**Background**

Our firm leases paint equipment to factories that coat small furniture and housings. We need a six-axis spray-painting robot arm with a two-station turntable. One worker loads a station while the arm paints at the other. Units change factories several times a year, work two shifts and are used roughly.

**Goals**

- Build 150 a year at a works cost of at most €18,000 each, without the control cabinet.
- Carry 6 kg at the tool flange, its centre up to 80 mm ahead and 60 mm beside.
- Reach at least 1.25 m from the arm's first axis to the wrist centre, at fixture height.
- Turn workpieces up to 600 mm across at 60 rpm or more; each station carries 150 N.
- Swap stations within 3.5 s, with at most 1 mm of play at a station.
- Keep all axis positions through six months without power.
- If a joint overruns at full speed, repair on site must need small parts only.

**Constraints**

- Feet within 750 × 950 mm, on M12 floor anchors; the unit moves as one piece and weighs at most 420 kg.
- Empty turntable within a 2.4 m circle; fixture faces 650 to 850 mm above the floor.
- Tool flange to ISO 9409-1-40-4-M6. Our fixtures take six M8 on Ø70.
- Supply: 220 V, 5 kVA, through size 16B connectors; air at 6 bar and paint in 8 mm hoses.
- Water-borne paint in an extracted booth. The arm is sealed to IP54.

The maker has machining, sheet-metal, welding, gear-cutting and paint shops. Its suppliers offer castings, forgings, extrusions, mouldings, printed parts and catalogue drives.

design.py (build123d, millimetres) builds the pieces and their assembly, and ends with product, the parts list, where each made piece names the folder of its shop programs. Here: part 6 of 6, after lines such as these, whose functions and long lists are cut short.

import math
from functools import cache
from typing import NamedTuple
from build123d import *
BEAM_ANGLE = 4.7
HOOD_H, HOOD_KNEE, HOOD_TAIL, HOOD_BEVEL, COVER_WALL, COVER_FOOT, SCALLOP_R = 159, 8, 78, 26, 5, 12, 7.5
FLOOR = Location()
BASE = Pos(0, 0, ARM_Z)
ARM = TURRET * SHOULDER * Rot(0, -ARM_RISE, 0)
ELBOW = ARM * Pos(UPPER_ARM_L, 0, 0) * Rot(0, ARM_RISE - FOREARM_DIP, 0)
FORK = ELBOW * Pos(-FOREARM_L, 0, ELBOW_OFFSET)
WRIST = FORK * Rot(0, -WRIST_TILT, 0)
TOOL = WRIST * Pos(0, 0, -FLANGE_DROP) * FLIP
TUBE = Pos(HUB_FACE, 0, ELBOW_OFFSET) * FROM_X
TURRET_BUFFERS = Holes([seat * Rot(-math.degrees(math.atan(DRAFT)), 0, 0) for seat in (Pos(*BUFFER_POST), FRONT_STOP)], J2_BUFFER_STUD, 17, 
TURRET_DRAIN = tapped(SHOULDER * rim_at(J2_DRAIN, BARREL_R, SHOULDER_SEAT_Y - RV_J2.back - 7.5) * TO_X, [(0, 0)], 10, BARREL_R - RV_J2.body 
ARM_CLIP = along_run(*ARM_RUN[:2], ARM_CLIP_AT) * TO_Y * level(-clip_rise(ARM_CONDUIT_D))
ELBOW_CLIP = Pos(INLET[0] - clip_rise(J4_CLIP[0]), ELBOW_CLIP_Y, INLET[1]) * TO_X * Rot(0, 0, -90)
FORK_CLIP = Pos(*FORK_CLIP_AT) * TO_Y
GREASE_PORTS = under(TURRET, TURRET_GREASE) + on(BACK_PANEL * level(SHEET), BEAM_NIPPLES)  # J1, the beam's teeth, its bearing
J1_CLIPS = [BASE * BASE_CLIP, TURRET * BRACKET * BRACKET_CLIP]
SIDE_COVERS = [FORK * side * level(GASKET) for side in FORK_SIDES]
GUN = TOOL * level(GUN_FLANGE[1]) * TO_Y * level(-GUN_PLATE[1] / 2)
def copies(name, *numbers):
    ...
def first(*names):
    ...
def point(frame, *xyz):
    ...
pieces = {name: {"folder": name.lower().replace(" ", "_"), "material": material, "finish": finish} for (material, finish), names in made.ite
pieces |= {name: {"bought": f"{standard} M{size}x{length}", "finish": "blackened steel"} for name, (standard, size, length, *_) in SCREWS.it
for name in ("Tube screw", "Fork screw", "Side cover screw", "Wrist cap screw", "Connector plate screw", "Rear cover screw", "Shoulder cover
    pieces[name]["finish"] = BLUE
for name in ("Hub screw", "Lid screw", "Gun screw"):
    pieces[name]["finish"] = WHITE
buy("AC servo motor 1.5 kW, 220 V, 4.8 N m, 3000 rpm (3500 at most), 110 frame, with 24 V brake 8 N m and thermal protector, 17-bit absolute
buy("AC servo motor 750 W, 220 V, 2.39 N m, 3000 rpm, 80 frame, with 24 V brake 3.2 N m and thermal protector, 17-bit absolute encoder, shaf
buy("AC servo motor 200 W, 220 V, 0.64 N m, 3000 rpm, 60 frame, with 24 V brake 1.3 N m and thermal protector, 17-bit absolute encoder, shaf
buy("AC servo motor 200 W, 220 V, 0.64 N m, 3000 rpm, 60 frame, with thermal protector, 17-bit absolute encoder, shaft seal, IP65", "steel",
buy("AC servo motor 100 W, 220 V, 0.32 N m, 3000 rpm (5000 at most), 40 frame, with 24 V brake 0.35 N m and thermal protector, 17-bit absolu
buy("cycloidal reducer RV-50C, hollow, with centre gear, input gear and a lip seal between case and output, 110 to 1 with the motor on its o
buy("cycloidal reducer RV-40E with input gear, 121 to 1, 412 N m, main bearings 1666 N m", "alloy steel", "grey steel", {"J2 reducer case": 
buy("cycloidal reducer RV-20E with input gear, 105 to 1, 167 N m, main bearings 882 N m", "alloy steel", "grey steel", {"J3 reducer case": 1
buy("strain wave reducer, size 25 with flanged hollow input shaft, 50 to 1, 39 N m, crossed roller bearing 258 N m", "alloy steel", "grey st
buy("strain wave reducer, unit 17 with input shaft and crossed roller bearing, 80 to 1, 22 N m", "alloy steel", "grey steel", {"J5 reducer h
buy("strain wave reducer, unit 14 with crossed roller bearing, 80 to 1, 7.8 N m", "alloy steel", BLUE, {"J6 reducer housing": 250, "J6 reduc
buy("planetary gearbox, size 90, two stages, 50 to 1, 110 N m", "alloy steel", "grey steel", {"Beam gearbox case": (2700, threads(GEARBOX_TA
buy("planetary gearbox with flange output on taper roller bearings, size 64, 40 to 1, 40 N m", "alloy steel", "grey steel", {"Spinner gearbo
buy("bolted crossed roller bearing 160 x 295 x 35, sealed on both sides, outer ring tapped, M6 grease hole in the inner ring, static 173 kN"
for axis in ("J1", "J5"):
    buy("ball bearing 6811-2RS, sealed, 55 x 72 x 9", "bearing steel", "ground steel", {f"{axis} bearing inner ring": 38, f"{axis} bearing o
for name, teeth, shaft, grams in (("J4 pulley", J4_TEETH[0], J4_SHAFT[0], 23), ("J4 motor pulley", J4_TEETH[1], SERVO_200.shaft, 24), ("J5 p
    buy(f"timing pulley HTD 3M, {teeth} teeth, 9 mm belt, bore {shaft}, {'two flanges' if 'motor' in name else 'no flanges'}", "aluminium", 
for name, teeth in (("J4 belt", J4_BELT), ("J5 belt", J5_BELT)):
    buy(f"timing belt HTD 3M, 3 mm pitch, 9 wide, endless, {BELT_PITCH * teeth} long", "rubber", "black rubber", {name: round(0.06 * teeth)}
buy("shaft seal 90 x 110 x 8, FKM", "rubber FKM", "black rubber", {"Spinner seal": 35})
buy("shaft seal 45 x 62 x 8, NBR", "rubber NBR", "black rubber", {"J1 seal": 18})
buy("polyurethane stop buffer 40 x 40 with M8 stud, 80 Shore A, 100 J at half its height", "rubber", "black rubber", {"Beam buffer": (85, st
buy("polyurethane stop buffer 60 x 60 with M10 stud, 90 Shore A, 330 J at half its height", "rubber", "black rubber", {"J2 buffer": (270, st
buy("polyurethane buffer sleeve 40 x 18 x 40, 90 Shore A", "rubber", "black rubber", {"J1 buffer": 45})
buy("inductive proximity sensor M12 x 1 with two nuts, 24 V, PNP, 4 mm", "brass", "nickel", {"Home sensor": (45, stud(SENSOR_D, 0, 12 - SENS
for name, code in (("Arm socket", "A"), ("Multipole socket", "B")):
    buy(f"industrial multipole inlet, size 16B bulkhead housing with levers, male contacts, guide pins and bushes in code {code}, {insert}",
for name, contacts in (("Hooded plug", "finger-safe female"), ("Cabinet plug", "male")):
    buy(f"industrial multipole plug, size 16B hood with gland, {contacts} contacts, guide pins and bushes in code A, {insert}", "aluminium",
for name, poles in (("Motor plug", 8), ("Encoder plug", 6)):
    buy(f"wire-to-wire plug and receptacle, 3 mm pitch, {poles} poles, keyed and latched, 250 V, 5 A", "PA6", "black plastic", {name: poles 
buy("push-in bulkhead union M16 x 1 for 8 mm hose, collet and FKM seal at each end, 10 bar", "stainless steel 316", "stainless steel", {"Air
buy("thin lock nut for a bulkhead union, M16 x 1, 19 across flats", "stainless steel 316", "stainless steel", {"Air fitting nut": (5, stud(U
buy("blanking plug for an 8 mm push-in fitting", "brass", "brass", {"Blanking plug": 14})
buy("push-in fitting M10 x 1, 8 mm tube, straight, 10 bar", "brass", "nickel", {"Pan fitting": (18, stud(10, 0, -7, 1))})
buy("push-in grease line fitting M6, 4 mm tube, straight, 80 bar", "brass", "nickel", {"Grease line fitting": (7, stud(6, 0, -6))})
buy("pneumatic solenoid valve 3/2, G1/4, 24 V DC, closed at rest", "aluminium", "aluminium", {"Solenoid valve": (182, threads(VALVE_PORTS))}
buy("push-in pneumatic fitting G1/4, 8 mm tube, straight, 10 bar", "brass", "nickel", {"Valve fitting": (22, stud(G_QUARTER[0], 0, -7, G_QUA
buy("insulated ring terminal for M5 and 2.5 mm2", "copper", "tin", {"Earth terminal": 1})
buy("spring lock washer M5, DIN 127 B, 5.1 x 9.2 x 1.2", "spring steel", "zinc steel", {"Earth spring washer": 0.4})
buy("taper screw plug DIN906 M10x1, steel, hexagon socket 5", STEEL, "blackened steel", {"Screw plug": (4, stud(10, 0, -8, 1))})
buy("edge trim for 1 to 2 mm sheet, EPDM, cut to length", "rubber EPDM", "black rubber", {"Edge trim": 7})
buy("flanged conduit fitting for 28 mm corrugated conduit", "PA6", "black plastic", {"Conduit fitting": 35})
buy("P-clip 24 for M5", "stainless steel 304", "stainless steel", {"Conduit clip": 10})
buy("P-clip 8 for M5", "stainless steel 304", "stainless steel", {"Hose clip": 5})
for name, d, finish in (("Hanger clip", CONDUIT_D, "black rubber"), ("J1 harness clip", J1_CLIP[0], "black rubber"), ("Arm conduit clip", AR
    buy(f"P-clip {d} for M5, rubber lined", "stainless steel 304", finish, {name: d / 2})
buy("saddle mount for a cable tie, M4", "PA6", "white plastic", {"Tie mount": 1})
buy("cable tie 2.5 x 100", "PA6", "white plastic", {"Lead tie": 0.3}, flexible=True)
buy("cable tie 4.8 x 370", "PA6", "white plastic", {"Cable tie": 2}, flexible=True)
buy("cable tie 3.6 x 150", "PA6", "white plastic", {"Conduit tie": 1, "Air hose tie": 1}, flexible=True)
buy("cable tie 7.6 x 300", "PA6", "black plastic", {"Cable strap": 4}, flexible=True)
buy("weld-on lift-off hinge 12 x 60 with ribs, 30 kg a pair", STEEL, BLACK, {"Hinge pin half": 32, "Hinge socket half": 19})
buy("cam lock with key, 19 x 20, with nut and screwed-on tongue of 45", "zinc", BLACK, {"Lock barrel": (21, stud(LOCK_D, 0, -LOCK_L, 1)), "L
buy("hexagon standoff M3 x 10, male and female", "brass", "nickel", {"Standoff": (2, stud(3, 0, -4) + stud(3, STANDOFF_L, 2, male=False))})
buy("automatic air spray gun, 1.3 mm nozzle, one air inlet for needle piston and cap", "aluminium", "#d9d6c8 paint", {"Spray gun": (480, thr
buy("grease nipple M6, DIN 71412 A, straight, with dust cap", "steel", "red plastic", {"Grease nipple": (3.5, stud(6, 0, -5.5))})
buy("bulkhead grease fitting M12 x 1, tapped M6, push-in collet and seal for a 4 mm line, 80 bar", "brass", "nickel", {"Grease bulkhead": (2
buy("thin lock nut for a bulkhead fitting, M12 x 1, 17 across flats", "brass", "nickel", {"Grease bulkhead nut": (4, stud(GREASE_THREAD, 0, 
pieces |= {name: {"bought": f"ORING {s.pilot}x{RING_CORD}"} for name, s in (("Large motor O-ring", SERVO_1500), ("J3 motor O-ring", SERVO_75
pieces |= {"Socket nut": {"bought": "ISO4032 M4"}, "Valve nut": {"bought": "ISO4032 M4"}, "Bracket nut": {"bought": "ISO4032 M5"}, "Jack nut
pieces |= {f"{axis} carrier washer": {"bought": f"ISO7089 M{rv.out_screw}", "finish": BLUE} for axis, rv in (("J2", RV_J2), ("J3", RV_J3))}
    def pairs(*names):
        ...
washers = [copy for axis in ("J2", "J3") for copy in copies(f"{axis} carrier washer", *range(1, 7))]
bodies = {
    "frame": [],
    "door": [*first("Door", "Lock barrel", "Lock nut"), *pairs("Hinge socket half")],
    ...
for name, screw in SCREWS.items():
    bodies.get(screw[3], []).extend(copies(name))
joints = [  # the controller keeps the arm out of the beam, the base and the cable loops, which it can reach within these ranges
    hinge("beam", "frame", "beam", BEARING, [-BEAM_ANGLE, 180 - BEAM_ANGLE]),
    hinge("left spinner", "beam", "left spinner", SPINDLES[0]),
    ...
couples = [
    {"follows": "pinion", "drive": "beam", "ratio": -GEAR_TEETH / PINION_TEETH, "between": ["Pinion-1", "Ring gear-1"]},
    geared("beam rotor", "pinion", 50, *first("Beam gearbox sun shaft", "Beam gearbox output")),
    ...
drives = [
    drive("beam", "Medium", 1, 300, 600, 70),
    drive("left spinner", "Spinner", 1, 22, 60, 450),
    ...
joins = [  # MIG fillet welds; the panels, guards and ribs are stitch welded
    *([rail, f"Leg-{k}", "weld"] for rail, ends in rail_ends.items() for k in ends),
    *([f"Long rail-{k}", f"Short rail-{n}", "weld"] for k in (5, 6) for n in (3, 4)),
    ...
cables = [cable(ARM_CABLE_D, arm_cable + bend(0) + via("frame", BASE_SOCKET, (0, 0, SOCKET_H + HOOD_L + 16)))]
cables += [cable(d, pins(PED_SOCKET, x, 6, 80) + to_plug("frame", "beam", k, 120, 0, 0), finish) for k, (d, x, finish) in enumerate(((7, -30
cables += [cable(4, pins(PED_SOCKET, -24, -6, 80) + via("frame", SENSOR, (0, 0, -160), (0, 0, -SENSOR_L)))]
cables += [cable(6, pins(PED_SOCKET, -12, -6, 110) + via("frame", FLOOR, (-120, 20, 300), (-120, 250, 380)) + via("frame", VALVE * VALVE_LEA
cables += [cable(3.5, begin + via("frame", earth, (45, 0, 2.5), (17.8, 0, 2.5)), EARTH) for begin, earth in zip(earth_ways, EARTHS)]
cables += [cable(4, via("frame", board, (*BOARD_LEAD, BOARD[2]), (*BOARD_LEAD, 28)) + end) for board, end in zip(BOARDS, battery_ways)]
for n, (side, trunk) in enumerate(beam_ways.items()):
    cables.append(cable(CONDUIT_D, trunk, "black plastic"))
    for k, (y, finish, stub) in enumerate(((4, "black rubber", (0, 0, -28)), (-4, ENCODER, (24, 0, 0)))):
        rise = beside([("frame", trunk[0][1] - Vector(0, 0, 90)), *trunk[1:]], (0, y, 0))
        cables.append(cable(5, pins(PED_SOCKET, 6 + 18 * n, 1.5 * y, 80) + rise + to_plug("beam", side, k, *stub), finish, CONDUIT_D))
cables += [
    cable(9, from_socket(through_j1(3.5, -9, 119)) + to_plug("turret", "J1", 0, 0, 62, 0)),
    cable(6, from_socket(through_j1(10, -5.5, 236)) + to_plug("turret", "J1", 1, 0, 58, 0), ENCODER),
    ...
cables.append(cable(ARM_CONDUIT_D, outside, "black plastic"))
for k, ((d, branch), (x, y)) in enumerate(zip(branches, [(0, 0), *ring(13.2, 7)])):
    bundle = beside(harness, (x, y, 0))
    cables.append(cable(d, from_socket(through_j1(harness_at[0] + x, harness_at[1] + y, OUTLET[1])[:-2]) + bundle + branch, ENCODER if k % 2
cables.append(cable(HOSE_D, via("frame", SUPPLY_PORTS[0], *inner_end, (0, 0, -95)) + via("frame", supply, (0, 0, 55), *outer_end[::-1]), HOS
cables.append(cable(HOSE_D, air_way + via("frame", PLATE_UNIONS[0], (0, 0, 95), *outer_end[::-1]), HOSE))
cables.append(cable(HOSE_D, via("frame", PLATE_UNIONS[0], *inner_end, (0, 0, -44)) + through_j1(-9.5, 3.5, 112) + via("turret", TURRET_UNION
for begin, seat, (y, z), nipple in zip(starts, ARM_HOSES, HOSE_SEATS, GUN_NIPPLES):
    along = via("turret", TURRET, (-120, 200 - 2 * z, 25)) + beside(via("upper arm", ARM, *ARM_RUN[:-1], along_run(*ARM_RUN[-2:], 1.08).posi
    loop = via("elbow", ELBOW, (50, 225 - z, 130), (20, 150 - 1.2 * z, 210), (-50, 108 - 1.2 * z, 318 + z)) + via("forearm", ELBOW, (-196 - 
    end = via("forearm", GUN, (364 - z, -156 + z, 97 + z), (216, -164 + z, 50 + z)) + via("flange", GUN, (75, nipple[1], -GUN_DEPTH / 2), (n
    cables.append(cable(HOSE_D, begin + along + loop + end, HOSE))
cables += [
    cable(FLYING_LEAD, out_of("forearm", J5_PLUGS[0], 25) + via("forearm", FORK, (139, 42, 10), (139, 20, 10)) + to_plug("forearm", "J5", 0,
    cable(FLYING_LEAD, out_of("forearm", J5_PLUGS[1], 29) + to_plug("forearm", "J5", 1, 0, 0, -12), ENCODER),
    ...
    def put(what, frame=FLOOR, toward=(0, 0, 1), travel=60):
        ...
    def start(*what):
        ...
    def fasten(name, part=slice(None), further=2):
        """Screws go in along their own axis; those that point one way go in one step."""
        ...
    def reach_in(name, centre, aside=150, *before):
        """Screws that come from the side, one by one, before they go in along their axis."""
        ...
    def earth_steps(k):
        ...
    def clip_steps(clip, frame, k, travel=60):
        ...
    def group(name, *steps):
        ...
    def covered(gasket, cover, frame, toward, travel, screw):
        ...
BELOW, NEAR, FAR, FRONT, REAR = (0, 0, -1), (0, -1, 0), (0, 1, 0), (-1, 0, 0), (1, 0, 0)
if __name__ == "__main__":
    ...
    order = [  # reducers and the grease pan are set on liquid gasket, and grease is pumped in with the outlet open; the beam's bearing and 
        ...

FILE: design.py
        group("turret", start("Turret-1"), put("J1 cable sleeve", toward=BELOW, travel=80), put("Grease line fitting", travel=140), put("Screw plug-1", travel=12), put("Screw plug-4", TURRET_DRAIN.places[0])),
        group("grease pan", start("J1 grease pan-1"), put("J1 seal"), put("Pan fitting", toward=BELOW)),
        group("base", start("Base-1"), put("J1 buffer"), put("Stop pin", travel=100), put(first("J1 reducer case", "J1 reducer carrier", "J1 reducer centre gear"), travel=80), *fasten("J1 case screw"), put(first("J1 bearing inner ring", "J1 bearing outer ring")),
              put("@turret", travel=140), *fasten("J1 carrier screw"), put("@grease pan", toward=BELOW, travel=120), *fasten("Pan screw"), *earth_steps(2),
              *clip_steps("J1 harness clip-1", J1_CLIPS[0], 1, 100), {"put": ["@harness bracket"], "path": [[0, 0, 20], [50, -10, 0], [0, 0, 320]]}, *fasten("Bracket screw", further=130),  # the harness is laid through J1 and clipped while the base is open below
              *covered("Battery gasket", "@battery lid", FLOOR, BELOW, 60, fasten("Battery lid screw")), put("@J1 motor", travel=170), *fasten("J1 motor screw")),
        put("@base"), *reach_in("Foot bolt", BASE, 400),
        put(first("J2 reducer case", "J2 reducer carrier"), toward=FAR, travel=80), *fasten("J2 case screw"), put("@J2 motor", toward=NEAR, travel=230), *fasten("J2 motor screw"),
        *(put(f"J2 buffer-{k}", seat) for k, seat in enumerate(TURRET_BUFFERS.places, 1)), put(["Air fitting-3", "Hose clip-2"], toward=FAR), *fasten("Hose clip screw", slice(1, 2)), put("Grease bulkhead", GREASE_PORTS[0]), put("Grease nipple", GREASE_PORTS[0]), put("Conduit fitting-1", toward=FAR), *fasten("Outlet screw"),
        put("Upper arm", toward=FAR), put(washers, toward=FAR), *fasten("J2 carrier screw"), put("@elbow", toward=NEAR), *fasten("J3 carrier screw"), put(copies("Screw plug", 2, 3), toward=FAR),
        put("Forearm tube", ELBOW, FRONT), *reach_in("Tube screw", ELBOW * TUBE), put("@wrist", ELBOW, FRONT), *reach_in("Fork screw", ELBOW * TUBE),
        # With all links joined, the harness is drawn on to the wrist and clipped; J5 is plugged in under the far side cover and J6 under the wrist cap; then the covers close
        *clip_steps("Arm conduit clip", ARM * ARM_CLIP, 3), *clip_steps("Elbow harness clip", ELBOW * ELBOW_CLIP, 4, 120), *clip_steps("Fork harness clip", FORK * FORK_CLIP, 5),
        put("Tie mount", WRIST), *fasten("Tie mount screw", further=30), {"put": ["Lead tie-1"], "in_place": "tied"}, put("Motor plug-1", FORK, FAR), put("Encoder plug-1", FORK, FAR), put(["Motor plug-2", "Encoder plug-2"], WRIST),
        *covered("Connector gasket", "@connector plate", FLOOR, REAR, 60, fasten("Connector plate screw")),
        *covered("Turret gasket", "Turret cover", FLOOR, (0, 0, 1), 100, fasten("Turret cover screw", further=HOOD_H)), *covered("Shoulder gasket", "Shoulder cover", FLOOR, NEAR, 90, fasten("Shoulder cover screw")),
        *covered("Elbow gasket", "Elbow cover", ELBOW, NEAR, 70, fasten("Elbow cover screw")), *covered("Rear gasket", "Rear cover", ELBOW, REAR, 40, fasten("Rear cover screw")),
        *(step for k in (1, 2) for step in covered(f"Side gasket-{k}", f"Side cover-{k}", SIDE_COVERS[k - 1], (0, 0, 1), 30, ())), *fasten("Side cover screw"),
        *covered("Wrist gasket", "Wrist cap", WRIST, (0, 0, 1), 30, fasten("Wrist cap screw")),
        group("gun", start("Gun flange-1"), put("Gun plate", TOOL), *fasten("Gun plate screw")),
        put("@gun", TOOL), *fasten("Gun flange screw", further=110), put("Spray gun", GUN, BELOW), *fasten("Gun screw"),
        {"put": [*pairs("Cable tie", "Cable strap"), *copies("Conduit tie", 1, 2, 3), "Air hose tie-1"], "in_place": "tied"}, put("Hooded plug-1", toward=REAR), put("Cabinet plug"),
    ]

    product = {
        "name": "Six-axis spray-painting robot arm on a two-station turntable",
        "yearly": 150,
        "pieces": pieces,
        "bodies": bodies,
        "joins": joins,
        "joints": joints,
        "couples": couples,
        "drives": drives,
        "tools": [{"on": "Tool flange-1", "at": point(TOOL), "payload_kg": 6}],
        "cables": cables,
        "order": order,
        "show": [
            {"move": {"J1": 5, "J2": 72, "J3": 28, "J5": 44}, "seconds": 1.4},
            {"move": {"J1": 20, "J2": 84, "J3": 26, "J4": 35, "J5": 85, "J6": 90, "left spinner": 180}, "seconds": 1.2},
            {"move": {"J1": -12, "J2": 64, "J3": 12, "J4": -35, "J5": 110, "J6": -90, "left spinner": 360}, "seconds": 1.2},
            {"move": {"J1": 0, "J2": 0, "J3": 0, "J4": 0, "J5": 0, "J6": 0}, "seconds": 1.2},
            {"move": {"beam": 180 - BEAM_ANGLE, "right spinner": 360}, "seconds": 2.6},
        ],
        "stands": False,
        "mounted": copies("Foot plate", 1, 2, 3, 4),
        "beside": ["Cabinet plug-1"],
        "carries": [{"on": [f"Spinner flange-{k}"], "newtons": 150} for k in (1, 2)],
        "spec": {"grams": 355000, "volts": 220, "watts": 5000, "ip": 54},
    }
